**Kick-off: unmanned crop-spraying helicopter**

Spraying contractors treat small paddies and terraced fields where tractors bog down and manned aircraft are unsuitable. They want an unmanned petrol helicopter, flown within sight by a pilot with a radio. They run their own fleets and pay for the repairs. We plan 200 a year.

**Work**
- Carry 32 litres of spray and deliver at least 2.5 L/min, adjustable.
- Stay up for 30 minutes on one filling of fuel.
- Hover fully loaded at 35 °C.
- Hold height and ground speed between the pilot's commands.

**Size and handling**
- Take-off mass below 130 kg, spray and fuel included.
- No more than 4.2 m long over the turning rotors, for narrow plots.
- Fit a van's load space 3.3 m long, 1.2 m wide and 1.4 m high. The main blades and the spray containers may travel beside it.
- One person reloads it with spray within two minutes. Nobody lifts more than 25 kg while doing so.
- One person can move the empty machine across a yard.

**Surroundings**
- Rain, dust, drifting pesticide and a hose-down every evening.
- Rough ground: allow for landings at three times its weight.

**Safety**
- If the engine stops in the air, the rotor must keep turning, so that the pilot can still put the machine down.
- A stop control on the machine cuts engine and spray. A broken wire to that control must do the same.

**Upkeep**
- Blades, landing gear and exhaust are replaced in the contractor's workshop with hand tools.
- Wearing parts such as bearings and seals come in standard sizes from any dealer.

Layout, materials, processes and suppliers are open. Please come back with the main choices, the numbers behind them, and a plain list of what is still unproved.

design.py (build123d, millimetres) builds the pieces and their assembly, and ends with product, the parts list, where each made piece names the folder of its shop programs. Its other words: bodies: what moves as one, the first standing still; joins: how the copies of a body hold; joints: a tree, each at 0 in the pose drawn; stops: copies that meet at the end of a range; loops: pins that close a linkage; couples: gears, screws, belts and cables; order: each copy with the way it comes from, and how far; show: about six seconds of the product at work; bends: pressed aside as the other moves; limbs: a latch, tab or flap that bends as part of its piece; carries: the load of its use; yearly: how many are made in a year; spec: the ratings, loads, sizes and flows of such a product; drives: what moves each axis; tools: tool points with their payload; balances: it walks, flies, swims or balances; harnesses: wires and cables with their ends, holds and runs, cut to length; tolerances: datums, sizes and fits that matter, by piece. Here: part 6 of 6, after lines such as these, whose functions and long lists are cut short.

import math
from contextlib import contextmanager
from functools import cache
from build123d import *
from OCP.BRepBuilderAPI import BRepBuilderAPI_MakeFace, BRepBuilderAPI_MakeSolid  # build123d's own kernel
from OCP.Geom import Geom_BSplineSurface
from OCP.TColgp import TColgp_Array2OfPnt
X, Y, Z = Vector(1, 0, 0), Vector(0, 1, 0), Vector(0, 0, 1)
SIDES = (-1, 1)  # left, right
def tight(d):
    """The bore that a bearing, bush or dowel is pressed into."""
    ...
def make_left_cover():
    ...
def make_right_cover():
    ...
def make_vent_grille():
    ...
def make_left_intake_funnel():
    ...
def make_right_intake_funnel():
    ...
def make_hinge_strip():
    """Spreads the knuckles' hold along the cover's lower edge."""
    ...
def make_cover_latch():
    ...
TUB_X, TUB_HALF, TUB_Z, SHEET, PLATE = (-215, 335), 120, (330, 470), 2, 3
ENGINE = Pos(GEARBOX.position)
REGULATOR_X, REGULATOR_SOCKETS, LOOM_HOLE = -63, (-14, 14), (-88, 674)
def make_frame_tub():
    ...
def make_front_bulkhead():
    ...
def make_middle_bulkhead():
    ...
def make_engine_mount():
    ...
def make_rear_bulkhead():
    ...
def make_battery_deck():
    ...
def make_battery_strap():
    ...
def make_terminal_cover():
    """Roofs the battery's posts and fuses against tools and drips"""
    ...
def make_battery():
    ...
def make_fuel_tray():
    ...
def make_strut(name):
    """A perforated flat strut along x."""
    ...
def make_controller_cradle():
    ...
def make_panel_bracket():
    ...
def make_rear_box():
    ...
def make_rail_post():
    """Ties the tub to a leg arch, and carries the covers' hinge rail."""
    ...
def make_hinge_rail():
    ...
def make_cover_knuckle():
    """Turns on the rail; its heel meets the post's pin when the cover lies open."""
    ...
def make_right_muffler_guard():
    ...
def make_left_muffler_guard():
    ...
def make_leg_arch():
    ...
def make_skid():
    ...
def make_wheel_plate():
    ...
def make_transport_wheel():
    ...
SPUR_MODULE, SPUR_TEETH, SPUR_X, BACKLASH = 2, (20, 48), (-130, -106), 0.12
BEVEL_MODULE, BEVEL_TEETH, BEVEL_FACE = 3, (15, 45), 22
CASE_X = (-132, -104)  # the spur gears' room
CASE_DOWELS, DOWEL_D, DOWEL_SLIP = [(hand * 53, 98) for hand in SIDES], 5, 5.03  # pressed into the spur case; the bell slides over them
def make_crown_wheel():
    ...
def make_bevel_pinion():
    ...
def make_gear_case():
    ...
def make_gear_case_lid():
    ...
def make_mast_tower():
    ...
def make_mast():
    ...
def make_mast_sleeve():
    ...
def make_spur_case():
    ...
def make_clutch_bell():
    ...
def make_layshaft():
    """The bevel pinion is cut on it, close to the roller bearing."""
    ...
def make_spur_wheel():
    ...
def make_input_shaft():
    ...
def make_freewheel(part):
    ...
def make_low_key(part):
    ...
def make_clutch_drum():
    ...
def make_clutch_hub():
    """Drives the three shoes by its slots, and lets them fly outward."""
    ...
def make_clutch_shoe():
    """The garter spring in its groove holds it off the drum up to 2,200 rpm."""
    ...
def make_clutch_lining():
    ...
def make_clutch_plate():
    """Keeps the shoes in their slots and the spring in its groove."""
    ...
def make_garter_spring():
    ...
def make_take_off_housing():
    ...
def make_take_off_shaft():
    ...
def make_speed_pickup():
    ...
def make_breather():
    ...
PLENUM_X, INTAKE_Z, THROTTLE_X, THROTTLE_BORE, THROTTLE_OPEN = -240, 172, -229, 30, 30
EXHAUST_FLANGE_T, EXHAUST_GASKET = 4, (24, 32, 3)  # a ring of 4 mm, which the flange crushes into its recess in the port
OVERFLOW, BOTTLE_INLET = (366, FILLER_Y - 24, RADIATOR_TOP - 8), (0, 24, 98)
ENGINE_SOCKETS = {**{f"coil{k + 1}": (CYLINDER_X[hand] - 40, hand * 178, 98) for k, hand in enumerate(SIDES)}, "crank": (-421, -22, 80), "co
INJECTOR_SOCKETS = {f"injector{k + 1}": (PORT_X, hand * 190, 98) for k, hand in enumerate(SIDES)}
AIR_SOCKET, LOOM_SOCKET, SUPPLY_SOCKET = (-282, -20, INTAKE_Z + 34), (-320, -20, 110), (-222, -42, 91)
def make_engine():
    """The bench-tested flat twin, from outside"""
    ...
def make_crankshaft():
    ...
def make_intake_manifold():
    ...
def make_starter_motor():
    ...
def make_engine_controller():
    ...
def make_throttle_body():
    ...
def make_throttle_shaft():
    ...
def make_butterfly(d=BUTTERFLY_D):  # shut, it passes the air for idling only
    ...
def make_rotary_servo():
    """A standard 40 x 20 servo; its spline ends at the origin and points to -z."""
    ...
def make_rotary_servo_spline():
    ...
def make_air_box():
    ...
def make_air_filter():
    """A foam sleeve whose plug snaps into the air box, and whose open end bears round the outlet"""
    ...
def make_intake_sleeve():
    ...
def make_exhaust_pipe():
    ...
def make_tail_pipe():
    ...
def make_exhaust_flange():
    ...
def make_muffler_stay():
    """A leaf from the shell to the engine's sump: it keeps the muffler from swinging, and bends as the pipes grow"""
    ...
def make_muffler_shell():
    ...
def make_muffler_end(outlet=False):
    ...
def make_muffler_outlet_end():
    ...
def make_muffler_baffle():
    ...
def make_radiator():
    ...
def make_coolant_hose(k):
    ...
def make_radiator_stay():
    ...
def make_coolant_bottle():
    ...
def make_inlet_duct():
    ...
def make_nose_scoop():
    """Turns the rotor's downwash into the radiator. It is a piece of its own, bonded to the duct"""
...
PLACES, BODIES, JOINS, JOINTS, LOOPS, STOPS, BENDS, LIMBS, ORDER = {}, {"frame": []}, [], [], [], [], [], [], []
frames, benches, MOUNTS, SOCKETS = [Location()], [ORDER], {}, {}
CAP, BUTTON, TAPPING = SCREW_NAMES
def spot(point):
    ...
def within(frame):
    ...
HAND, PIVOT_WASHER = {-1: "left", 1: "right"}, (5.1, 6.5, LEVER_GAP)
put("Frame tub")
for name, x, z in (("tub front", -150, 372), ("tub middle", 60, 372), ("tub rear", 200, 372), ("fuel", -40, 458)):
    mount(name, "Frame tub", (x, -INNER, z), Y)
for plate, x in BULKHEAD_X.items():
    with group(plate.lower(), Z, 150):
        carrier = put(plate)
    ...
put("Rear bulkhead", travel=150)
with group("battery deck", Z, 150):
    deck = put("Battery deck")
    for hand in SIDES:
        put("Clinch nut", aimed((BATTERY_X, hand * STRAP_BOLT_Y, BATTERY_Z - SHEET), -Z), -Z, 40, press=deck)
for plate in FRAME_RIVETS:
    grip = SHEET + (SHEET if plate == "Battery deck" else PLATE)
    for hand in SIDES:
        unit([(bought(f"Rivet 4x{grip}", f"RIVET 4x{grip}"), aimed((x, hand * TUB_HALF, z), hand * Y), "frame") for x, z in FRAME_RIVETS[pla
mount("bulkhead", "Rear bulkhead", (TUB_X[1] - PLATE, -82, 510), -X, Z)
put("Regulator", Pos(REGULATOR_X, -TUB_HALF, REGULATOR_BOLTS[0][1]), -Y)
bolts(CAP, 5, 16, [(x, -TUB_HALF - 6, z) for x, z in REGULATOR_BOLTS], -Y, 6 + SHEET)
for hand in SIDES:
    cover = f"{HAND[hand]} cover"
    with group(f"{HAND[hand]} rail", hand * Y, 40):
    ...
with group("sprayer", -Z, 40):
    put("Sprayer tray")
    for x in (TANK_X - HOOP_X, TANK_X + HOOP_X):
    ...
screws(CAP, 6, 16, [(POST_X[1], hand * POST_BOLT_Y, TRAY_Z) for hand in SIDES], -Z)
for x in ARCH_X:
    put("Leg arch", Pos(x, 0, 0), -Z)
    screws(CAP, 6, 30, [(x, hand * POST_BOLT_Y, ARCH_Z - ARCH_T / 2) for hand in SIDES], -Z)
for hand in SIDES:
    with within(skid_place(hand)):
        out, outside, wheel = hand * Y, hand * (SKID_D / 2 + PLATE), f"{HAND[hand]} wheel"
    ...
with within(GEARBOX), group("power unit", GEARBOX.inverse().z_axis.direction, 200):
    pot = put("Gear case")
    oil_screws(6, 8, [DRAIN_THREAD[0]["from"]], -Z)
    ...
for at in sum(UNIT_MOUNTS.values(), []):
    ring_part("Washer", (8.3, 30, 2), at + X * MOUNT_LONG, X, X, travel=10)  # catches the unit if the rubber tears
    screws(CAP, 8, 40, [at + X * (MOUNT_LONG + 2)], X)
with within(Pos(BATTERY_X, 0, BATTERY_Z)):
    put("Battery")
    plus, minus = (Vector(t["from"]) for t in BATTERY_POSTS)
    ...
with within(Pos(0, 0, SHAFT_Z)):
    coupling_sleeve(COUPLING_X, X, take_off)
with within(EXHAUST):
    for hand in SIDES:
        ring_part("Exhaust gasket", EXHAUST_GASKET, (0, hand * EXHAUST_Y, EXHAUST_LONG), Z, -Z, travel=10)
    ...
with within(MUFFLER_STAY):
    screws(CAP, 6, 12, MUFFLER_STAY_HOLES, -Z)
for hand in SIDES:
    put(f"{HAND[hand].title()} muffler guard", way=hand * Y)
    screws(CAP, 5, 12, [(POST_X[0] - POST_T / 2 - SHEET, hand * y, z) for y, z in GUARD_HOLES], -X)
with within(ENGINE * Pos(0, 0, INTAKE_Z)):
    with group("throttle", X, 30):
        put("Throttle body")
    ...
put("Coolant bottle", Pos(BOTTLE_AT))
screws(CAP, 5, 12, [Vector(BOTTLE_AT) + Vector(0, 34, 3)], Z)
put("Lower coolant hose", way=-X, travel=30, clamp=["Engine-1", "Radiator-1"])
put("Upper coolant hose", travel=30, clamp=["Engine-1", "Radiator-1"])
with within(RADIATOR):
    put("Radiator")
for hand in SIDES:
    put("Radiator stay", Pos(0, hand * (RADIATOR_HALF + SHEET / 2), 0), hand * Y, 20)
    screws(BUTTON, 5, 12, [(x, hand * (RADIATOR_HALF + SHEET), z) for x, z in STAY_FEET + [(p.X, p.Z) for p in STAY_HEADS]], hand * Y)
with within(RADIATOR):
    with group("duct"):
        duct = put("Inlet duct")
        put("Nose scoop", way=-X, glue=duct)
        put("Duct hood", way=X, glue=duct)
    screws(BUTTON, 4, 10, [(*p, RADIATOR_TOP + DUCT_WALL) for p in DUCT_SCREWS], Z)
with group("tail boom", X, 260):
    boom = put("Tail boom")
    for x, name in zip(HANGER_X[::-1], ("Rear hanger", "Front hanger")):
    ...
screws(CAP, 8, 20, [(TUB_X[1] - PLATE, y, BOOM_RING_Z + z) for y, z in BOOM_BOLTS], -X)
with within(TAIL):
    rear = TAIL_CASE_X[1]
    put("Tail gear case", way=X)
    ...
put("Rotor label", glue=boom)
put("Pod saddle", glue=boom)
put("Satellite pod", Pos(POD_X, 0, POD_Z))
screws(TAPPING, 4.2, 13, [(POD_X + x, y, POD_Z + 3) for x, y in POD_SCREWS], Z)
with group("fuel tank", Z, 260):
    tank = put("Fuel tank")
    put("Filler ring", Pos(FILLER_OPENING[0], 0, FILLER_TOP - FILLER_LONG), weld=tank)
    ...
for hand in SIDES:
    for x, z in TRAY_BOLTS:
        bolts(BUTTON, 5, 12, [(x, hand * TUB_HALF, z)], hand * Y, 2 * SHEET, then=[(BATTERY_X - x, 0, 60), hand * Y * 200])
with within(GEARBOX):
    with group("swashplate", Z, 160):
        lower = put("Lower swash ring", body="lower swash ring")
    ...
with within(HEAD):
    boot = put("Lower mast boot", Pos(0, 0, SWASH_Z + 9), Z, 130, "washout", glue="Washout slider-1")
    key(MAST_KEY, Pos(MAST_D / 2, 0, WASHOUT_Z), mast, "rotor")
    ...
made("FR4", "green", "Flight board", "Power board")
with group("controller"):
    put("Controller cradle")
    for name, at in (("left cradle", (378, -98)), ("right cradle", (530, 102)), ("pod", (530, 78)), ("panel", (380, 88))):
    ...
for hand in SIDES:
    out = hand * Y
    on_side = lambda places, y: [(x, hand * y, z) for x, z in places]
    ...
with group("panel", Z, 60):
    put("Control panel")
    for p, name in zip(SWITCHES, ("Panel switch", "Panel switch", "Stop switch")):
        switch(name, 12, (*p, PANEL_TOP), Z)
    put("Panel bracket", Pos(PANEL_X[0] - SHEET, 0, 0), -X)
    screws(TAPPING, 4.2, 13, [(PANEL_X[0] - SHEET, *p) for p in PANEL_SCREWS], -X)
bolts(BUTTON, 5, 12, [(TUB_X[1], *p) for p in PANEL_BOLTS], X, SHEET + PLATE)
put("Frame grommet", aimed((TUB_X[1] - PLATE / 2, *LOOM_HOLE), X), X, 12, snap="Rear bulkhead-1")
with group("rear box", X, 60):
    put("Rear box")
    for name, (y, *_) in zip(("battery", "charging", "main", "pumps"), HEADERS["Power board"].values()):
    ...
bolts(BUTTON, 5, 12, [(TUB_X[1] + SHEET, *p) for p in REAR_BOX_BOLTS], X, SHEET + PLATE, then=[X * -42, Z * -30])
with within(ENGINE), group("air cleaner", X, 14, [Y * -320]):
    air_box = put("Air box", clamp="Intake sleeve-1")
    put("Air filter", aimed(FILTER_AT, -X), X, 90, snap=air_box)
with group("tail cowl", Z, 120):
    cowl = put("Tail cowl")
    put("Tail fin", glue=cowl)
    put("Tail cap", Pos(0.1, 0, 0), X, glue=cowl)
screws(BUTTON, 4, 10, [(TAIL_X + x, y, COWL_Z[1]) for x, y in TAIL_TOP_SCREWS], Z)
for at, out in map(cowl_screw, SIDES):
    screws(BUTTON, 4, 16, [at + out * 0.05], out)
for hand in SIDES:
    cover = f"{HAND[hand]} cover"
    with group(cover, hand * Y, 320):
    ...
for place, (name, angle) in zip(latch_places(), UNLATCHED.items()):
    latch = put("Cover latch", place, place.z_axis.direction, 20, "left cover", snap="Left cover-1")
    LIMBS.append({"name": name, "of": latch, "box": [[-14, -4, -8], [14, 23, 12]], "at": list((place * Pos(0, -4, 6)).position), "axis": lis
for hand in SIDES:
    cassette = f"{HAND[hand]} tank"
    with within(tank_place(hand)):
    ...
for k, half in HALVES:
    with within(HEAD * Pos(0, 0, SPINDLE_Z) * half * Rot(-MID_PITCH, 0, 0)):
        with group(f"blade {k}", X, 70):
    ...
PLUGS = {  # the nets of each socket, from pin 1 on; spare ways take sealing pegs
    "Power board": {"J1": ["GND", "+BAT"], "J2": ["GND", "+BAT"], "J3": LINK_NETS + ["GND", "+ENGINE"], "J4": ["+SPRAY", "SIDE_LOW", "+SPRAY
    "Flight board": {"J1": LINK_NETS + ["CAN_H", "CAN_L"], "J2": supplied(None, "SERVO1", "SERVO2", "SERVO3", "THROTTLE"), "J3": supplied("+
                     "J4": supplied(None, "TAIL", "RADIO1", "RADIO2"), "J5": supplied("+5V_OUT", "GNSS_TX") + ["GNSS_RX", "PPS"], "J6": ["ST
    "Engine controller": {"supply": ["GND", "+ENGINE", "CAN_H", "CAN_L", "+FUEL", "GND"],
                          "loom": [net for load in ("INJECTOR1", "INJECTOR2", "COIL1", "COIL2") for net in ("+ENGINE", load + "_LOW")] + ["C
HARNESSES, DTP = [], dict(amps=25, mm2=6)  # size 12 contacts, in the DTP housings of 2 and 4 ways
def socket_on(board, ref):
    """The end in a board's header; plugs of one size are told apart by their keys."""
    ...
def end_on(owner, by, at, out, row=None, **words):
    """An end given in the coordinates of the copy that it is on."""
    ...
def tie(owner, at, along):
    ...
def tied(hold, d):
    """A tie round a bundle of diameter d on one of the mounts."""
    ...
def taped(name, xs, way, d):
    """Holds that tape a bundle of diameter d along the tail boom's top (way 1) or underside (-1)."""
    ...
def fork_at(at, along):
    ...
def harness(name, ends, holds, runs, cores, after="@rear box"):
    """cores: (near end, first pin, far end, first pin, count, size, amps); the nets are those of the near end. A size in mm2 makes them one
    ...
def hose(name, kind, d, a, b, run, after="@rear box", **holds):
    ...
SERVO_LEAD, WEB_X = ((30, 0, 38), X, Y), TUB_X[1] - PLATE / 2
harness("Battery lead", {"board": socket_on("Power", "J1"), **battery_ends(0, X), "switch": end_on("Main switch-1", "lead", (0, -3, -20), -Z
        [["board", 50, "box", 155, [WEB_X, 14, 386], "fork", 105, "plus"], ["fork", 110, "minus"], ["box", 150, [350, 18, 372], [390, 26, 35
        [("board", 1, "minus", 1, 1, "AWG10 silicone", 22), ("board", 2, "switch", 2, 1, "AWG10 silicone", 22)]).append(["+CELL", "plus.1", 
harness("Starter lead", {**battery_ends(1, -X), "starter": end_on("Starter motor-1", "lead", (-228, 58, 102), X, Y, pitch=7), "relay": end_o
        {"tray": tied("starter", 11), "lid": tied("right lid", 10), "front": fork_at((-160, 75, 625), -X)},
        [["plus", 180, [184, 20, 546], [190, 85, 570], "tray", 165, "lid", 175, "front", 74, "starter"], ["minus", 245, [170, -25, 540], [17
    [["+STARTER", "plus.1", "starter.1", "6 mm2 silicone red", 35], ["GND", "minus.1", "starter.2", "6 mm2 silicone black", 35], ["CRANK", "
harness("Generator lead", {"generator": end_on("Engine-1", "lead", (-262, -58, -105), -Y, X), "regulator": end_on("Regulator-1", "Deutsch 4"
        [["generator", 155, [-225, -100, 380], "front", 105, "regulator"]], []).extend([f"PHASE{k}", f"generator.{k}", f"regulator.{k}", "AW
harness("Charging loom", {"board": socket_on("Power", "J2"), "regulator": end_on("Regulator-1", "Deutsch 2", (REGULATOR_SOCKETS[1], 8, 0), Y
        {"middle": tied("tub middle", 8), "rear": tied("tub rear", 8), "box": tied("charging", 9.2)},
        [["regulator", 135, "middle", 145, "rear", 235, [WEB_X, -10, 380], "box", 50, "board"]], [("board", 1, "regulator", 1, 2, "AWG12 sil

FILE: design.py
harness("Main loom",
        {"power": socket_on("Power", "J3"), "link": socket_on("Flight", "J1"), "flight": socket_on("Flight", "J2"), "speed": socket_on("Flight", "J3"), "fuel": end_on("Fuel pump-1", "Superseal 2", (28, 0, -34), X, Y, after="Fuel tray-1"),
         **{f"servo{k}": end_on(f"Head servo-{k}", "M8 3", (0, -23, 34), -Y) for k in (1, 2, 3)}, "pickup": end_on("Speed pickup-1", "lead", (0, 0, 18), Z),
         "throttle": end_on("Rotary servo-1", "lead", *SERVO_LEAD), "engine": end_on("Engine controller-1", "Deutsch 6", SUPPLY_SOCKET, X, Y, nets=PLUGS["Engine controller"]["supply"])},
        {"box": tied("main", 14), "web": tied("bulkhead", 14), "cradle": {**tied("left cradle", 17.4), "after": MOUNTS["left cradle"][0]}, "tray": tied("under tank", 14.7), "lid": tied("left lid", 11.8),
         "rear": fork_at((305, -88, 590), Z), "top": fork_at((420, -104, 676), X), "gearbox": fork_at((100, -100, 618), -X), "right": fork_at((85, 72, 662), Y), "left": fork_at((-62, -88, 640), -X), "front": fork_at((-150, -66, 626), -X)},
        [["power", 49, "box", 205, [WEB_X, -40, 386], [300, -66, 430], "web", 85, "rear", 145, [WEB_X, *LOOM_HOLE], "cradle", 43, "top", 180, [442, -112, 696], [428, -118, 716], "link"], ["top", 105, [464, -114, 694], "flight"], ["top", 125, [490, -108, 692], "speed"],
         ["tray", 140, [262, -98, 592], [284, -72, 588], "fuel"], ["rear", 110, "tray", 130, "gearbox", 105, "lid", 70, "left", 100, "front", 56, "engine"], ["gearbox", 90, "servo1"], ["gearbox", 195, [106, 0, 624], "right", 75, "servo2"], ["right", 70, "pickup"],
         ["left", 125, [-98, -60, 650], [-92, -20, 662], "servo3"], ["front", 235, [-190, 0, 645], [-196, 70, 690], "throttle"]],
        [("power", 1, "link", 1, 2, 1.5, 7.3), ("power", 3, "link", 3, 2, 1.5, 7.3), ("power", 5, "link", 5, 2, 0.34, 0.5), ("power", 7, "link", 7, 4, 0.34, 0), ("power", 11, "engine", 1, 2, 1, 6.1),
         ("link", 11, "engine", 3, 2, 0.34, 0), ("engine", 5, "fuel", 1, 2, 0.5, 2.1), *(("flight", 3 * k - 2, f"servo{k}", 1, 3, 0.5, 3.5) for k in (1, 2, 3)), ("flight", 10, "throttle", 1, 3, 0.34, 2),
         ("speed", 1, "pickup", 1, 3, 0.34, 0.02)])
with within(ENGINE):
    harness("Engine loom",
            {"controller": end_on("Engine controller-1", "Deutsch 18", LOOM_SOCKET, Z, Y, nets=PLUGS["Engine controller"]["loom"]), "air": end_on("Intake manifold-1", "Superseal 4", AIR_SOCKET, -X, Y),
             **{name: end_on(owner, "Superseal 2", mouth, Z, X, keyed="by its branch's length and its colour") for owner, sockets in (("Engine-1", ENGINE_SOCKETS), ("Intake manifold-1", INJECTOR_SOCKETS)) for name, mouth in sockets.items()}},
            {**{HAND[hand]: tie("Intake manifold-1", (-286.9, hand * 72, INTAKE_Z), Y) for hand in SIDES}, **{f"{HAND[hand]} head": fork_at(spot((-298, hand * 135, 160)), (0, hand, -0.4)) for hand in SIDES}},
            [["controller", 85, "left", 70, "left head", 80, "injector1"], ["left head", 90, "coil1"], ["controller", 120, "right", 70, "right head", 80, "injector2"], ["right head", 80, "coil2"],
             ["controller", 85, "air"], ["controller", 115, spot((-350, -42, 146)), "coolant"], ["controller", 140, spot((-350, -24, 146)), spot((-400, -22, 126)), "crank"]],
            [*(("controller", 2 * k + 1, name, 1, 2, 0.5, 1) for k, name in enumerate(("injector1", "injector2", "coil1", "coil2"))),
             ("controller", 9, "crank", 1, 2, 0.34, 0.02), ("controller", 11, "coolant", 1, 2, 0.34, 0.02), ("controller", 13, "air", 1, 4, 0.34, 0.02)])
UNDER_BOOM = taped("boom", range(700, 1700, 140), -1, 8.2)
harness("Tail loom", {"flight": socket_on("Flight", "J4"), "servo": end_on("Rotary servo-2", "lead", *SERVO_LEAD), **{f"aerial{k}": end_on(f"Aerial-{k}", "lead", (6.5, 0, 14), X) for k in (1, 2)}},
        {"cradle": tied("right cradle", 8.2), "case": tied("tail case", 4), "tail": fork_at((1750, -40, 518), X), **UNDER_BOOM},
        [["flight", 90, "cradle", 320, [575, 98, 640], [600, 84, 540], [650, 35, 492], *[step_ for hold in UNDER_BOOM for step_ in (hold, 141)][:-1], 90, "tail", 175, [1775, -53, 590], [1785, -35, 632], "case", 95, [1860, -34, 632], "servo"],
         ["tail", 120, "aerial1"], ["tail", 75, "aerial2"]],
        [("flight", 1, "servo", 1, 3, 0.34, 2), ("flight", 4, "aerial1", 1, 3, 0.34, 0.05), ("flight", 7, "aerial2", 1, 3, 0.34, 0.05)])
harness("Pod lead", {"flight": socket_on("Flight", "J5"), "pod": end_on("Satellite pod-1", "M8 5", (-53, 0, 11), -X)}, {"cradle": tied("pod", 4.7), **taped("boom", (640, 745, 850), 1, 4.7)},
        [["flight", 130, [455, 98, 695], "cradle", 155, [600, 50, 665], "boom0", 106, "boom1", 106, "boom2", 100, "pod"]], [("flight", 1, "pod", 1, 5, 0.34, 0.1)])
harness("Panel loom", {"flight": socket_on("Flight", "J6"), **{key: end_on(owner, "solder", (0, 0, -20), -Z, X, pitch=5) for key, owner in (("start", "Panel switch-1"), ("spray", "Panel switch-2"), ("stop", "Stop switch-1"))}},
        {"cradle": tied("panel", 8), "fork": fork_at((354, 25, 715), (0, -1, 1))}, [["flight", 85, "cradle", 100, "fork", 70, "start"], ["fork", 55, "spray"], ["fork", 50, "stop"]],
        [("flight", 2 * k + 1, key, 1, 2, 0.34, 0.02) for k, key in enumerate(("start", "spray", "stop"))])
harness("Pump loom",
        {"board": socket_on("Power", "J4"), **{name.lower(): end_on(f"{name} pump-1", "lead", (60, 0, -42), X, Y) for name in ("Side", "Centre")},
         "lamp": end_on("Warning lamp-1", "lead", (0, 0, -16), -X, Y), "switch": end_on("Main switch-1", "lead", (0, 5, -20), -Z, X)},
        {"box": tied("pumps", 9.8), "lid": tied("lamp", 3), "fork": fork_at((226, 44, 288), -Z)},
        [["board", 50, "box", 205, [WEB_X, 38, 385], "fork", 60, "centre"], ["fork", 120, [218, 0, 268], "side"], ["board", 130, [408, 40, 372], [440, 32, 362], "lid", 65, "lamp"], ["board", 45, "switch"]],
        [("board", 1, "side", 1, 2, 0.75, 3.3), ("board", 3, "centre", 1, 2, 0.75, 3.3), ("board", 5, "lamp", 1, 2, "AWG20 PTFE", 0.25), ("board", 7, "switch", 1, 2, "AWG20 PTFE", 0.02)])

SPRAY_HOSE, NOZZLE_TAIL = ("black PU hose", 10), ((0, 22, 12), Y)
hose("Fuel hose", "black NBR fuel hose", 8, ("Fuel pump-1", (-33, 0, -38), -X), ("Intake manifold-1", (PLENUM_X - 6, -50, INTAKE_Z - 12), -Y), [290, [125, -78, 582], [85, -106, 570], [40, -108, 515], "tub", 355, [-160, -106, 530], [-225, -105, 620]],
     "@fuel tank", tub=tied("fuel", 8))
HARNESSES[-1]["ends"]["a"]["after"] = "Fuel tray-1"  # hose and plug go on the pump before the tank is set down
hose("Overflow hose", "black EPDM coolant hose", 7, ("Radiator-1", OVERFLOW, -Y), ("Coolant bottle-1", BOTTLE_INLET, Y), [100])

for k, (hand, pump) in enumerate(zip(SIDES, ("Side pump-1", "Centre pump-1"))):
    name = HAND[hand].title()
    hose(f"{name} tank hose", *SPRAY_HOSE, (f"Tank socket-{k + 1}", (0, -26, -32), -Y), ("Strainer-1", (0, hand * 66, -29), hand * Y), [180])
    hose(f"{name} suction hose", *SPRAY_HOSE, ("Strainer-1", (36, hand * PUMP_Y, -42), X), (pump, (-76, 0, -42), -X), [34])
    under_tray = tied(f"{HAND[hand]} hose", 10)
    with within(fork_place(hand) * Rot(BOOM_RISE, 0, 0)):
        on_boom = {key: tie(f"Spray boom-{k + 1}", at, Y) for key, at in (("inner", (-13.3, 120, 0)), ("middle", (0, 195, -13.3)), ("outer", (0, 250, -13.3)))}
    hose(f"{name} nozzle hose", *SPRAY_HOSE, ("Side pump-1", (hand * 30 - 46, 0, -82), hand * X), (f"Nozzle body-{k + 1}", *NOZZLE_TAIL),
         [*([350, [215, 5, 228], "tray", 235] if k else [225, "tray", 245]), "inner", 80, "middle", 56, "outer", 180], tray=under_tray, **on_boom)
hose("Centre nozzle hose", *SPRAY_HOSE, ("Centre pump-1", (-16, 0, -82), X), ("Nozzle body-3", *NOZZLE_TAIL), [245, [235, 80, 175]])


def copies(name, piece):
    return [place * piece for place in PLACES[name]]


if __name__ == "__main__":
    assembly = Compound(children=[
        *copies("Frame tub", make_frame_tub()),  # Frame tub
        *copies("Tie mount", make_tie_mount()),  # Tie mount
        *copies("Front bulkhead", make_front_bulkhead()),  # Front bulkhead
        *copies("Engine mount", make_engine_mount()),  # Engine mount
        *copies("Screw M6x16", make_screw(CAP, 6, 16)),  # Screw M6x16
        *copies("Middle bulkhead", make_middle_bulkhead()),  # Middle bulkhead
        *copies("Rear bulkhead", make_rear_bulkhead()),  # Rear bulkhead
        *copies("Battery deck", make_battery_deck()),  # Battery deck
        *copies("Clinch nut", make_clinch_nut()),  # Clinch nut
        *copies("Rivet 4x5", make_rivet(4, 5)),  # Rivet 4x5
        *copies("Rivet 4x4", make_rivet(4, 4)),  # Rivet 4x4
        *copies("Regulator", make_regulator()),  # Regulator
        *copies("Screw M5x16", make_screw(CAP, 5, 16)),  # Screw M5x16
        *copies("Nut M5", make_nut(5)),  # Nut M5
        *copies("Hinge rail", make_hinge_rail()),  # Hinge rail
        *copies("Rail post", make_rail_post()),  # Rail post
        *copies("Cover knuckle", make_cover_knuckle()),  # Cover knuckle
        *copies("Pin 6x30", make_pin(6, 30)),  # Pin 6x30
        *copies("Plug 16x1.5", make_tube_plug(16, 1.5)),  # Plug 16x1.5
        *copies("Set screw M4x6", make_rod(6, 4)),  # Set screw M4x6
        *copies("Screw M5x12", make_screw(CAP, 5, 12)),  # Screw M5x12
        *copies("Sprayer tray", make_sprayer_tray()),  # Sprayer tray
        *copies("Sprayer beam", make_sprayer_beam()),  # Sprayer beam
        *copies("Strainer", make_strainer()),  # Strainer
        *copies("Button screw M4x10", make_screw(BUTTON, 4, 10)),  # Button screw M4x10
        *copies("Side pump", make_side_pump()),  # Side pump
        *copies("Tank socket", make_tank_socket()),  # Tank socket
        *copies("Boom fork", make_boom_fork()),  # Boom fork
        *copies("Button screw M5x12", make_screw(BUTTON, 5, 12)),  # Button screw M5x12
        *copies("Spray boom", make_spray_boom()),  # Spray boom
        *copies("Plug 16x2", make_tube_plug(16, 2)),  # Plug 16x2
        *copies("Button screw M5x35", make_screw(BUTTON, 5, 35)),  # Button screw M5x35
        *copies("Boom elbow", make_boom_elbow()),  # Boom elbow
        *copies("Drop tube", make_drop_tube()),  # Drop tube
        *copies("Nozzle body", make_nozzle_body()),  # Nozzle body
        *copies("Nozzle cap", make_nozzle_cap()),  # Nozzle cap
        *copies("Centre pump", make_centre_pump()),  # Centre pump
        *copies("Pump guard", make_pump_guard()),  # Pump guard
        *copies("Drop socket", make_drop_socket()),  # Drop socket
        *copies("Tapping screw 4.2x13", make_screw(TAPPING, 4.2, 13)),  # Tapping screw 4.2x13
        *copies("Centre drop tube", make_centre_drop_tube()),  # Centre drop tube
        *copies("Leg arch", make_leg_arch()),  # Leg arch
        *copies("Screw M6x25", make_screw(CAP, 6, 25)),  # Screw M6x25
        *copies("Screw M6x30", make_screw(CAP, 6, 30)),  # Screw M6x30
        *copies("Skid", make_skid()),  # Skid
        *copies("Spacer 6.2x8x22", make_ring(6.2, 8, 22)),  # Spacer 6.2x8x22
        *copies("Button screw M6x50", make_screw(BUTTON, 6, 50)),  # Button screw M6x50
        *copies("Nut M6", make_nut(6)),  # Nut M6
        *copies("Wheel plate", make_wheel_plate()),  # Wheel plate
        *copies("Button screw M6x35", make_screw(BUTTON, 6, 35)),  # Button screw M6x35
        *copies("Transport wheel", make_transport_wheel()),  # Transport wheel
        *copies("Gear case", make_gear_case()),  # Gear case
        *copies("Copper washer 6.2x10x1", make_ring(6.2, 10, 1)),  # Copper washer 6.2x10x1
        *copies("Screw M6x8", make_screw(CAP, 6, 8)),  # Screw M6x8
        *copies("O-ring 142x2", make_o_ring(142, 2)),  # O-ring 142x2
        *copies("O-ring 60x2", make_o_ring(60, 2)),  # O-ring 60x2
        *copies("Mast", make_mast()),  # Mast
        *copies("Key 8x45", make_key(8, 45)),  # Key 8x45
        *copies("Crown wheel", make_crown_wheel()),  # Crown wheel
        *copies("Shim 25.1x32x0.5", make_ring(25.1, 32, 0.5)),  # Shim 25.1x32x0.5
        *copies("Bearing 6005 inner", make_bearing_ring("6005", outer=False)),  # Bearing 6005 inner
        *copies("Bearing 6005 outer", make_bearing_ring("6005", outer=True)),  # Bearing 6005 outer
        *copies("Snap ring 23.9x29.9x1.2", make_snap_ring(23.9, 29.9, 1.2)),  # Snap ring 23.9x29.9x1.2
        *copies("Mast sleeve", make_mast_sleeve()),  # Mast sleeve
        *copies("Spur case", make_spur_case()),  # Spur case
        *copies("Copper washer 5.2x9x1", make_ring(5.2, 9, 1)),  # Copper washer 5.2x9x1
        *copies("Breather", make_breather()),  # Breather
        *copies("Seal 30x42x6", make_seal(30, 42, 6)),  # Seal 30x42x6
        *copies("Layshaft", make_layshaft()),  # Layshaft
        *copies("Bearing NUP205 inner", make_bearing_ring("NUP205", outer=False)),  # Bearing NUP205 inner
        *copies("Bearing NUP205 outer", make_bearing_ring("NUP205", outer=True)),  # Bearing NUP205 outer
        *copies("Sleeve 25x30x18", make_ring(25, 30, 18)),  # Sleeve 25x30x18
        *copies("Key 8x22", make_key(8, 22)),  # Key 8x22
        *copies("Spur wheel", make_spur_wheel()),  # Spur wheel
        *copies("Bearing 6003 inner", make_bearing_ring("6003", outer=False)),  # Bearing 6003 inner
        *copies("Bearing 6003 outer", make_bearing_ring("6003", outer=True)),  # Bearing 6003 outer
        *copies("Input shaft", make_input_shaft()),  # Input shaft
        *copies("Pin 5x16", make_pin(5, 16)),  # Pin 5x16
        *copies("Clutch bell", make_clutch_bell()),  # Clutch bell
        *copies("Bearing NU203 inner", make_bearing_ring("NU203", outer=False)),  # Bearing NU203 inner
        *copies("Bearing NU203 outer", make_bearing_ring("NU203", outer=True)),  # Bearing NU203 outer
        *copies("Bearing 6906 inner", make_bearing_ring("6906", outer=False)),  # Bearing 6906 inner
        *copies("Bearing 6906 outer", make_bearing_ring("6906", outer=True)),  # Bearing 6906 outer
        *copies("Seal 35x42x4", make_seal(35, 42, 4)),  # Seal 35x42x4
        *copies("Screw M5x25", make_screw(CAP, 5, 25)),  # Screw M5x25
        *copies("Sleeve 30x35x6", make_ring(30, 35, 6)),  # Sleeve 30x35x6
        *copies("Freewheel inner key", make_low_key("inner")),  # Freewheel inner key
        *copies("Clutch drum", make_clutch_drum()),  # Clutch drum
        *copies("Freewheel inner", make_freewheel("inner")),  # Freewheel inner
        *copies("Freewheel outer", make_freewheel("outer")),  # Freewheel outer
        *copies("Freewheel outer key", make_low_key("outer")),  # Freewheel outer key
        *copies("Shim 30.1x34x2", make_ring(30.1, 34, 2)),  # Shim 30.1x34x2
        *copies("Bearing 6806 inner", make_bearing_ring("6806", outer=False)),  # Bearing 6806 inner
        *copies("Bearing 6806 outer", make_bearing_ring("6806", outer=True)),  # Bearing 6806 outer
        *copies("Snap ring 28.6x33.6x1.5", make_snap_ring(28.6, 33.6, 1.5)),  # Snap ring 28.6x33.6x1.5
        *copies("Crankshaft", make_crankshaft()),  # Crankshaft
        *copies("Engine", make_engine()),  # Engine
        *copies("Engine controller", make_engine_controller()),  # Engine controller
        *copies("Starter motor", make_starter_motor()),  # Starter motor
        *copies("Intake manifold", make_intake_manifold()),  # Intake manifold
        *copies("Key 6x20", make_key(6, 20)),  # Key 6x20
        *copies("Clutch hub", make_clutch_hub()),  # Clutch hub
        *copies("Clutch shoe", make_clutch_shoe()),  # Clutch shoe
        *copies("Clutch lining", make_clutch_lining()),  # Clutch lining
        *copies("Garter spring", make_garter_spring()),  # Garter spring
        *copies("Clutch plate", make_clutch_plate()),  # Clutch plate
        *copies("Button screw M6x16", make_screw(BUTTON, 6, 16)),  # Button screw M6x16
        *copies("Take-off housing", make_take_off_housing()),  # Take-off housing
        *copies("Take-off shaft", make_take_off_shaft()),  # Take-off shaft
        *copies("Seal 17x35x7", make_seal(17, 35, 7)),  # Seal 17x35x7
        *copies("Shim 17.1x22x0.5", make_ring(17.1, 22, 0.5)),  # Shim 17.1x22x0.5
        *copies("Bevel pinion", make_bevel_pinion()),  # Bevel pinion
        *copies("Coiled pin 6x30", make_coiled_pin(6, 30)),  # Coiled pin 6x30
        *copies("Screw M6x20", make_screw(CAP, 6, 20)),  # Screw M6x20
        *copies("Mast tower", make_mast_tower()),  # Mast tower
        *copies("Seal 25x37x7", make_seal(25, 37, 7)),  # Seal 25x37x7
        *copies("Gear case lid", make_gear_case_lid()),  # Gear case lid
        *copies("O-ring 56x2", make_o_ring(56, 2)),  # O-ring 56x2
        *copies("Screw M5x20", make_screw(CAP, 5, 20)),  # Screw M5x20
        *copies("Tie anchor", make_tie_anchor()),  # Tie anchor
        *copies("Speed pickup", make_speed_pickup()),  # Speed pickup
        *copies("Head servo", make_head_servo()),  # Head servo
        *copies("Head servo rod", make_head_servo_rod()),  # Head servo rod
        *copies("Screw M4x10", make_screw(CAP, 4, 10)),  # Screw M4x10
        *copies("Washer 8.3x30x2", make_ring(8.3, 30, 2)),  # Washer 8.3x30x2
        *copies("Screw M8x40", make_screw(CAP, 8, 40)),  # Screw M8x40
        *copies("Battery", make_battery()),  # Battery
        *copies("Main fuse", make_main_fuse()),  # Main fuse
        *copies("Button screw M5x10", make_screw(BUTTON, 5, 10)),  # Button screw M5x10
        *copies("Battery strap", make_battery_strap()),  # Battery strap
        *copies("Terminal cover", make_terminal_cover()),  # Terminal cover
        *copies("Coupling sleeve", make_coupling_sleeve()),  # Coupling sleeve
        *copies("Coiled pin 5x24", make_coiled_pin(5, 24)),  # Coiled pin 5x24
        *copies("Buffer 4x11x3", make_ring(4, 11, 3)),  # Buffer 4x11x3
        *copies("Exhaust gasket 24x32x3", make_ring(*EXHAUST_GASKET)),  # Exhaust gasket 24x32x3
        *copies("Muffler shell", make_muffler_shell()),  # Muffler shell
        *copies("Muffler baffle", make_muffler_baffle()),  # Muffler baffle
        *copies("Muffler end", make_muffler_end()),  # Muffler end
        *copies("Exhaust pipe", make_exhaust_pipe()),  # Exhaust pipe
        *copies("Exhaust flange", make_exhaust_flange()),  # Exhaust flange
        *copies("Muffler outlet end", make_muffler_outlet_end()),  # Muffler outlet end
        *copies("Muffler stay", make_muffler_stay()),  # Muffler stay
        *copies("Tail pipe", make_tail_pipe()),  # Tail pipe
        *copies("Screw M6x12", make_screw(CAP, 6, 12)),  # Screw M6x12
        *copies("Left muffler guard", make_left_muffler_guard()),  # Left muffler guard
        *copies("Right muffler guard", make_right_muffler_guard()),  # Right muffler guard
        *copies("Throttle body", make_throttle_body()),  # Throttle body
        *copies("Throttle shaft", make_throttle_shaft()),  # Throttle shaft
        *copies("Butterfly", make_butterfly()),  # Butterfly
        *copies("Button screw M3x4", make_screw(BUTTON, 3, 4)),  # Button screw M3x4
        *copies("Rotary servo", make_rotary_servo()),  # Rotary servo
        *copies("Rotary servo spline", make_rotary_servo_spline()),  # Rotary servo spline
        *copies("Set screw M3x3", make_rod(3, 3)),  # Set screw M3x3
        *copies("Screw M4x30", make_screw(CAP, 4, 30)),  # Screw M4x30
        *copies("Intake sleeve", make_intake_sleeve()),  # Intake sleeve
        *copies("Coolant bottle", make_coolant_bottle()),  # Coolant bottle
        *copies("Lower coolant hose", make_coolant_hose(0)),  # Lower coolant hose
        *copies("Upper coolant hose", make_coolant_hose(1)),  # Upper coolant hose
        *copies("Radiator", make_radiator()),  # Radiator
        *copies("Radiator stay", make_radiator_stay()),  # Radiator stay
        *copies("Inlet duct", make_inlet_duct()),  # Inlet duct
        *copies("Nose scoop", make_nose_scoop()),  # Nose scoop
        *copies("Duct hood", make_duct_hood()),  # Duct hood
        *copies("Tail boom", make_tail_boom()),  # Tail boom
        *copies("Rear hanger", make_hanger(HANGER_X[1])),  # Rear hanger
        *copies("Bearing 6804 inner", make_bearing_ring("6804", outer=False)),  # Bearing 6804 inner
        *copies("Bearing 6804 outer", make_bearing_ring("6804", outer=True)),  # Bearing 6804 outer
        *copies("Front hanger", make_hanger(HANGER_X[0])),  # Front hanger
        *copies("Boom ring", make_boom_ring()),  # Boom ring
        *copies("Boom plug", make_boom_plug()),  # Boom plug
        *copies("Bearing 6001 inner", make_bearing_ring("6001", outer=False)),  # Bearing 6001 inner
        *copies("Bearing 6001 outer", make_bearing_ring("6001", outer=True)),  # Bearing 6001 outer
        *copies("Tail input shaft", make_tail_input_shaft()),  # Tail input shaft
        *copies("Tail bevel wheel", make_tail_bevel_wheel()),  # Tail bevel wheel
        *copies("Coiled pin 4x24", make_coiled_pin(4, 24)),  # Coiled pin 4x24
        *copies("Drive tube", make_drive_tube()),  # Drive tube
        *copies("Drive spline", make_drive_spline()),  # Drive spline
        *copies("Coiled pin 4x19", make_coiled_pin(4, 19)),  # Coiled pin 4x19
        *copies("Well nut", make_well_nut()),  # Well nut
        *copies("Screw M8x20", make_screw(CAP, 8, 20)),  # Screw M8x20
        *copies("Tail gear case", make_tail_gear_case()),  # Tail gear case
        *copies("Tail servo bracket", make_tail_servo_bracket()),  # Tail servo bracket
        *copies("Screw M4x80", make_screw(CAP, 4, 80)),  # Screw M4x80
        *copies("Tail shaft", make_tail_shaft()),  # Tail shaft
        *copies("Tail bevel pinion", make_tail_bevel_pinion()),  # Tail bevel pinion
        *copies("Coiled pin 4x20", make_coiled_pin(4, 20)),  # Coiled pin 4x20
        *copies("Spacer 12.1x15x64", make_ring(12.1, 15, 64)),  # Spacer 12.1x15x64
        *copies("Tail bearing cap", make_tail_bearing_cap()),  # Tail bearing cap
        *copies("Bearing 6901 inner", make_bearing_ring("6901", outer=False)),  # Bearing 6901 inner
        *copies("Bearing 6901 outer", make_bearing_ring("6901", outer=True)),  # Bearing 6901 outer
        *copies("Screw M4x12", make_screw(CAP, 4, 12)),  # Screw M4x12
        *copies("Nut M4", make_nut(4)),  # Nut M4
        *copies("Servo arm", make_servo_arm()),  # Servo arm
        *copies("Washer 3.2x9x1", make_ring(3.2, 9, 1)),  # Washer 3.2x9x1
        *copies("Button screw M3x8", make_screw(BUTTON, 3, 8)),  # Button screw M3x8
        *copies("Stud M4x28", make_rod(28, 4)),  # Stud M4x28
        *copies("Thin nut M4", make_thin_nut(4)),  # Thin nut M4
        *copies("Clevis", make_clevis()),  # Clevis
        *copies("Pitch ring", make_pitch_ring()),  # Pitch ring
        *copies("Bearing 6802 inner", make_bearing_ring("6802", outer=False)),  # Bearing 6802 inner
        *copies("Bearing 6802 outer", make_bearing_ring("6802", outer=True)),  # Bearing 6802 outer
        *copies("Pitch sleeve", make_pitch_sleeve()),  # Pitch sleeve
        *copies("Snap ring 14.3x17.3x1", make_snap_ring(14.3, 17.3, 1)),  # Snap ring 14.3x17.3x1
        *copies("Pitch yoke", make_pitch_yoke()),  # Pitch yoke
        *copies("Clevis pin", make_clevis_pin()),  # Clevis pin
        *copies("Tail hub", make_tail_hub()),  # Tail hub
        *copies("Tail grip", make_tail_grip()),  # Tail grip
        *copies("Bearing 688 inner", make_bearing_ring("688", outer=False)),  # Bearing 688 inner
        *copies("Bearing 688 outer", make_bearing_ring("688", outer=True)),  # Bearing 688 outer
        *copies("Spacer 13.5x15.9x8", make_ring(13.5, 15.9, 8)),  # Spacer 13.5x15.9x8
        *copies("Pitch weight", make_pitch_weight()),  # Pitch weight
        *copies("Screw M4x25", make_screw(CAP, 4, 25)),  # Screw M4x25
        *copies("Thrust AXK0821 seat", make_thrust_washer("AXK0821", outer=True)),  # Thrust AXK0821 seat
        *copies("Thrust AXK0821 washer", make_thrust_washer("AXK0821", outer=False)),  # Thrust AXK0821 washer
        *copies("Washer 5.3x20x3", make_ring(5.3, 20, 3)),  # Washer 5.3x20x3
        *copies("Tail blade", make_tail_blade()),  # Tail blade
        *copies("Spacer 6.05x9x22", make_ring(6.05, 9, 22)),  # Spacer 6.05x9x22
        *copies("Root plate 9.1x20x7", make_ring(9.1, 20, 7)),  # Root plate 9.1x20x7
        *copies("Shoulder screw 6x30", make_shoulder_screw(6, 30)),  # Shoulder screw 6x30
        *copies("Washer 5.3x10x1", make_ring(5.3, 10, 1)),  # Washer 5.3x10x1
        *copies("Shoulder screw 4x8", make_shoulder_screw(4, 8)),  # Shoulder screw 4x8
        *copies("Washer 3.3x6x0.5", make_ring(3.3, 6, 0.5)),  # Washer 3.3x6x0.5
        *copies("Nut M3", make_nut(3)),  # Nut M3
        *copies("Tail bracket", make_tail_bracket()),  # Tail bracket
        *copies("Washer 4.3x12x1", make_ring(4.3, 12, 1)),  # Washer 4.3x12x1
        *copies("Screw M4x20", make_screw(CAP, 4, 20)),  # Screw M4x20
        *copies("Tail guard", make_tail_guard()),  # Tail guard
        *copies("Plug 14x1.5", make_tube_plug(14, 1.5)),  # Plug 14x1.5
        *copies("Aerial", make_aerial()),  # Aerial
        *copies("Rotor label", make_rotor_label()),  # Rotor label
        *copies("Pod saddle", make_pod_saddle()),  # Pod saddle
        *copies("Satellite pod", make_satellite_pod()),  # Satellite pod
        *copies("Fuel tank", make_fuel_tank()),  # Fuel tank
        *copies("Filler ring", make_filler_ring()),  # Filler ring
        *copies("Tank lug", make_tank_lug()),  # Tank lug
        *copies("Pump grommet", make_grommet(19, PUMP_PORT, FUEL_WALL)),  # Pump grommet
        *copies("Fuel pump", make_fuel_pump()),  # Fuel pump
        *copies("Fuel tray", make_fuel_tray()),  # Fuel tray
        *copies("Fuel cap", make_fuel_cap()),  # Fuel cap
        *copies("Lower swash ring", make_lower_swash_ring()),  # Lower swash ring
        *copies("Bearing 6810 inner", make_bearing_ring("6810", outer=False)),  # Bearing 6810 inner
        *copies("Bearing 6810 outer", make_bearing_ring("6810", outer=True)),  # Bearing 6810 outer
        *copies("Upper swash ring", make_upper_swash_ring()),  # Upper swash ring
        *copies("Snap ring 48.5x53.1x1.5", make_snap_ring(48.5, 53.1, 1.5)),  # Snap ring 48.5x53.1x1.5
        *copies("Swash ball seat", make_swash_ball_seat()),  # Swash ball seat
        *copies("Swash ball", make_swash_ball()),  # Swash ball
        *copies("Bush 25.08x30.02x25", make_ring(25.08, 30.02, 25)),  # Bush 25.08x30.02x25
        *copies("Rod end", make_rod_end()),  # Rod end
        *copies("Rod end ball", make_rod_end_ball()),  # Rod end ball
        *copies("Button screw M4x20", make_screw(BUTTON, 4, 20)),  # Button screw M4x20
        *copies("Button screw M4x22", make_screw(BUTTON, 4, 22)),  # Button screw M4x22
        *copies("Lower mast boot", make_mast_boot(30, 52, 42)),  # Lower mast boot
        *copies("Key 4x32", make_key(4, 32)),  # Key 4x32
        *copies("Washout slider", make_washout_slider()),  # Washout slider
        *copies("Upper mast boot", make_mast_boot(21, 42, 37)),  # Upper mast boot
        *copies("Washout arm", make_washout_arm()),  # Washout arm
        *copies("Bearing MR105 inner", make_bearing_ring("MR105", outer=False)),  # Bearing MR105 inner
        *copies("Bearing MR105 outer", make_bearing_ring("MR105", outer=True)),  # Bearing MR105 outer
        *copies("Spacer 5.1x6.5x2", make_ring(5.1, 6.5, 2)),  # Spacer 5.1x6.5x2
        *copies("Washer 5.1x6.5x1", make_ring(5.1, 6.5, 1)),  # Washer 5.1x6.5x1
        *copies("Shoulder screw 5x12", make_shoulder_screw(5, 12)),  # Shoulder screw 5x12
        *copies("Rotor hub", make_rotor_hub()),  # Rotor hub
        *copies("Shoulder screw 10x40", make_shoulder_screw(10, 40)),  # Shoulder screw 10x40
        *copies("Washer 8.3x16x1", make_ring(8.3, 16, 1)),  # Washer 8.3x16x1
        *copies("Nut M8", make_nut(8)),  # Nut M8
        *copies("Screw M8x50", make_screw(CAP, 8, 50)),  # Screw M8x50
        *copies("Blade spindle", make_blade_spindle()),  # Blade spindle
        *copies("Shoulder screw 6x40", make_shoulder_screw(6, 40)),  # Shoulder screw 6x40
        *copies("Flap damper", make_flap_damper()),  # Flap damper
        *copies("Washer 22.1x28x1", make_ring(22.1, 28, 1)),  # Washer 22.1x28x1
        *copies("Blade grip", make_blade_grip()),  # Blade grip
        *copies("Needle bearing", make_ring(*NEEDLE_CUP)),  # Needle bearing
        *copies("Spacer 25x27.9x18", make_ring(25, 27.9, 18)),  # Spacer 25x27.9x18
        *copies("Thrust 81104 seat", make_thrust_washer("81104", outer=True)),  # Thrust 81104 seat
        *copies("Thrust 81104 washer", make_thrust_washer("81104", outer=False)),  # Thrust 81104 washer
        *copies("Washer 10.3x34x4", make_ring(10.3, 34, 4)),  # Washer 10.3x34x4
        *copies("Screw M10x25", make_screw(CAP, 10, 25)),  # Screw M10x25
        *copies("Grip cap", make_end_cap(GRIP_SEATS[2], 5)),  # Grip cap
        *copies("Pitch horn", make_pitch_horn()),  # Pitch horn
        *copies("Seesaw", make_seesaw()),  # Seesaw
        *copies("Bush 8.05x12x10", make_ring(8.05, 12, 10)),  # Bush 8.05x12x10
        *copies("Bearing 685 inner", make_bearing_ring("685", outer=False)),  # Bearing 685 inner
        *copies("Bearing 685 outer", make_bearing_ring("685", outer=True)),  # Bearing 685 outer
        *copies("Shoulder screw 5x6", make_shoulder_screw(5, 6)),  # Shoulder screw 5x6
        *copies("Bar bridge", make_bar_bridge()),  # Bar bridge
        *copies("Stabiliser bar", make_stabiliser_bar()),  # Stabiliser bar
        *copies("Coiled pin 3x32", make_coiled_pin(3, 32)),  # Coiled pin 3x32
        *copies("Mixing lever", make_mixing_lever()),  # Mixing lever
        *copies("Swash rod", make_rod(SWASH_ROD)),  # Swash rod
        *copies("Button screw M4x18", make_screw(BUTTON, 4, 18)),  # Button screw M4x18
        *copies("Stud M4x36", make_rod(36, 4)),  # Stud M4x36
        *copies("Bar rod", make_rod(BAR_ROD)),  # Bar rod
        *copies("Thin nut M8", make_thin_nut(8)),  # Thin nut M8
        *copies("Paddle", make_paddle()),  # Paddle
        *copies("Controller cradle", make_controller_cradle()),  # Controller cradle
        *copies("Damper post", make_damper_post()),  # Damper post
        *copies("Electronics case", make_electronics_case("Flight board")),  # Electronics case
        *copies("Flight board", make_board("Flight board")),  # Flight board

        *copies("Header 12", make_header(12)),  # Header 12
        *copies("Header 4", make_header(4)),  # Header 4
        *copies("Header 6", make_header(6)),  # Header 6
        *copies("Header 8", make_header(8)),  # Header 8
        *copies("Tapping screw 2.9x6.5", make_screw(TAPPING, 2.9, 6.5)),  # Tapping screw 2.9x6.5
        *copies("Case vent", make_case_vent()),  # Case vent
        *copies("Case gasket", make_case_gasket()),  # Case gasket
        *copies("Case lid", make_case_lid()),  # Case lid
        *copies("Tapping screw 2.9x13", make_screw(TAPPING, 2.9, 13)),  # Tapping screw 2.9x13
        *copies("Front strut", make_strut("Front strut")),  # Front strut
        *copies("Rear strut", make_strut("Rear strut")),  # Rear strut
        *copies("Lower strut", make_strut("Lower strut")),  # Lower strut
        *copies("Control panel", make_control_panel()),  # Control panel
        *copies("Panel switch", make_panel_switch()),  # Panel switch
        *copies("Switch nut M12", make_switch_nut(12)),  # Switch nut M12
        *copies("Stop switch", make_panel_switch()),  # Stop switch
        *copies("Panel bracket", make_panel_bracket()),  # Panel bracket
        *copies("Frame grommet", make_grommet(29, 34, PLATE)),  # Frame grommet
        *copies("Rear box", make_rear_box()),  # Rear box
        *copies("Main switch", make_panel_switch(19, 5)),  # Main switch
        *copies("Switch nut M19", make_switch_nut(19)),  # Switch nut M19
        *copies("Warning lamp", make_warning_lamp()),  # Warning lamp
        *copies("Power case", make_electronics_case("Power board")),  # Power case
        *copies("Power board", make_board("Power board")),  # Power board
        *copies("Header 2", make_header(2)),  # Header 2
        *copies("Button screw M4x12", make_screw(BUTTON, 4, 12)),  # Button screw M4x12
        *copies("Air box", make_air_box()),  # Air box
        *copies("Air filter", make_air_filter()),  # Air filter
        *copies("Tail cowl", make_tail_cowl()),  # Tail cowl
        *copies("Tail fin", make_tail_fin()),  # Tail fin
        *copies("Tail cap", make_tail_cap()),  # Tail cap
        *copies("Button screw M4x16", make_screw(BUTTON, 4, 16)),  # Button screw M4x16
        *copies("Left cover", make_left_cover()),  # Left cover
        *copies("Vent grille", make_vent_grille()),  # Vent grille
        *copies("Left intake funnel", make_left_intake_funnel()),  # Left intake funnel
        *copies("Hinge strip", make_hinge_strip()),  # Hinge strip
        *copies("Right cover", make_right_cover()),  # Right cover
        *copies("Right intake funnel", make_right_intake_funnel()),  # Right intake funnel
        *copies("Cover latch", make_cover_latch()),  # Cover latch
        *copies("Spray tank", make_spray_tank()),  # Spray tank
        *copies("Neck ring", make_neck_ring()),  # Neck ring
        *copies("Tank stand", make_tank_stand()),  # Tank stand
        *copies("Plug 16x1.2", make_tube_plug(16, 1.2)),  # Plug 16x1.2
        *copies("Spacer 4.3x6x16", make_ring(4.3, 6, 16)),  # Spacer 4.3x6x16
        *copies("Tapping screw 4.2x25", make_screw(TAPPING, 4.2, 25)),  # Tapping screw 4.2x25
        *copies("Tank valve", make_tank_valve()),  # Tank valve
        *copies("Carrier hoop", make_carrier_hoop()),  # Carrier hoop
        *copies("Neck plate", make_neck_plate()),  # Neck plate
        *copies("Tank cap", make_tank_cap()),  # Tank cap
        *copies("Lock pin", make_lock_pin()),  # Lock pin
        *copies("Blade spar", make_blade_spar()),  # Blade spar
        *copies("Blade core", make_blade_core()),  # Blade core
        *copies("Main blade", make_main_blade()),  # Main blade
        *copies("Spacer 12.05x18x38", make_ring(12.05, 18, 38)),  # Spacer 12.05x18x38
        *copies("Root plate 18.1x42x7", make_ring(18.1, 42, 7)),  # Root plate 18.1x42x7
        *copies("Shoulder screw 12x50", make_shoulder_screw(12, 50)),  # Shoulder screw 12x50
        *copies("Washer 10.3x20x2", make_ring(10.3, 20, 2)),  # Washer 10.3x20x2
        *copies("Nut M10", make_nut(10)),  # Nut M10
    ])

SPUR_RATIO, BEVEL_RATIO, TAIL_RATIO = (teeth[1] / teeth[0] for teeth in (SPUR_TEETH, BEVEL_TEETH, TAIL_TEETH))
ENGINE_TORQUE, ENGINE_RPM, TAKE_OFF_WEIGHT = 32.8, 6000, 1140
MAST_TORQUE = round(0.95 * ENGINE_TORQUE * SPUR_RATIO * BEVEL_RATIO)  # at full throttle, after the gears' losses
servos = lambda *strokes: {f"servo {k + 1}": stroke for k, stroke in enumerate(strokes)}

product = {
    "name": "Unmanned crop-spraying helicopter",
    "yearly": 200,
    "pieces": PIECES, "bodies": BODIES, "joins": JOINS, "joints": JOINTS, "loops": LOOPS, "stops": STOPS, "bends": BENDS, "limbs": LIMBS, "order": ORDER, "harnesses": HARNESSES,
    "couples": [
        {"follows": "layshaft", "drive": "rotor", "ratio": -BEVEL_RATIO, "between": ["Layshaft-1", "Crown wheel-1"]},
        {"follows": "input shaft", "drive": "layshaft", "ratio": -SPUR_RATIO, "between": ["Input shaft-1", "Spur wheel-1"]},
        {"follows": "crankshaft", "drive": "input shaft", "ratio": 1, "between": ["Clutch lining-1", "Clutch drum-1"], "friction": True},  # a centrifugal clutch, engaged
        {"follows": "tail drive", "drive": "rotor", "ratio": BEVEL_RATIO, "between": ["Bevel pinion-1", "Crown wheel-1"]},
        {"follows": "tail rotor", "drive": "tail drive", "ratio": -TAIL_RATIO, "between": ["Tail bevel pinion-1", "Tail bevel wheel-1"]}],
    "drives": [
        {"joint": "rotor", "by": ["Engine-1", "Crankshaft-1"], "rated": round(0.85 * MAST_TORQUE), "peak": MAST_TORQUE, "speed": round(6 * ENGINE_RPM / SPUR_RATIO / BEVEL_RATIO)},
        *({"joint": f"servo {k}", "by": [f"Head servo-{k}", f"Head servo rod-{k}"], "rated": 300, "peak": 450, "speed": 80} for k in (1, 2, 3)),
        *({"joint": name, "by": [f"Rotary servo-{k}", f"Rotary servo spline-{k}"], "rated": 2, "peak": 3.5, "speed": 400} for k, name in ((1, "throttle"), (2, "tail servo")))],
    "tools": [{"on": f"Spray tank-{k + 1}", "at": [TANK_X, hand * TANK_Y, 520], "payload_kg": 16} for k, hand in enumerate(SIDES)],
    "carries": [{"on": ["Spray tank-1", "Spray tank-2"], "newtons": 314}],
    "balances": True,
    "tolerances": {  # each half's dowel holes are reamed in one set-up with its joint face and its seat for the input shaft
        name: {"general": "ISO 2768-mK", "datums": [[CASE_X[0], 29, -50], [seat_x, seat_d / 2, 0]], "features": [{"at": [dowel_x, *p], "size": "H7", "position": 0.025} for p in CASE_DOWELS]}
        for name, dowel_x, seat_x, seat_d in (("Spur case", CASE_X[0] + 4, CASE_X[1] + 4, tight(35)), ("Clutch bell", CASE_X[0] - 4, CASE_X[0] - 4, tight(47)))},
    "spec": {"grams": 79200,
             "size": [None, None, 1078], "volts": 12,
             "flows": [{"of": "water", "bar": 0.05, "bore": 5, **{end: list((tank_place(hand) * Pos(0, OUTLET_Y + y, z)).position) for end, y, z in (("in", 0, 0), ("out", -24, -32))}} for hand in SIDES],
             "loads": [{"joint": "rotor", "newton_metres": MAST_TORQUE},
                       {"on": "Rotor hub-1", "newtons": TAKE_OFF_WEIGHT, "way": list(HEAD.z_axis.direction), "at": list((HEAD * Pos(0, 0, SPINDLE_Z)).position)}]},
    "show": [
        {"move": {"rotor": -180, "throttle": 20, **servos(-16, -16, -16)}, "seconds": 1.2, "steady": True},
        {"move": {"rotor": -540, "throttle": 50, "tail servo": 16, **servos(16, 16, 16)}, "seconds": 1.4, "steady": True},
        {"move": {"rotor": -900, **servos(9, -3, -3)}, "seconds": 1.2, "steady": True},
        {"move": {"rotor": -1260, "tail servo": -16, **servos(0, 7, -7)}, "seconds": 1.2, "steady": True},
        {"move": {"rotor": -1620, "throttle": 0, "tail servo": 0, **servos(0, 0, 0)}, "seconds": 1.2, "steady": True}],
}
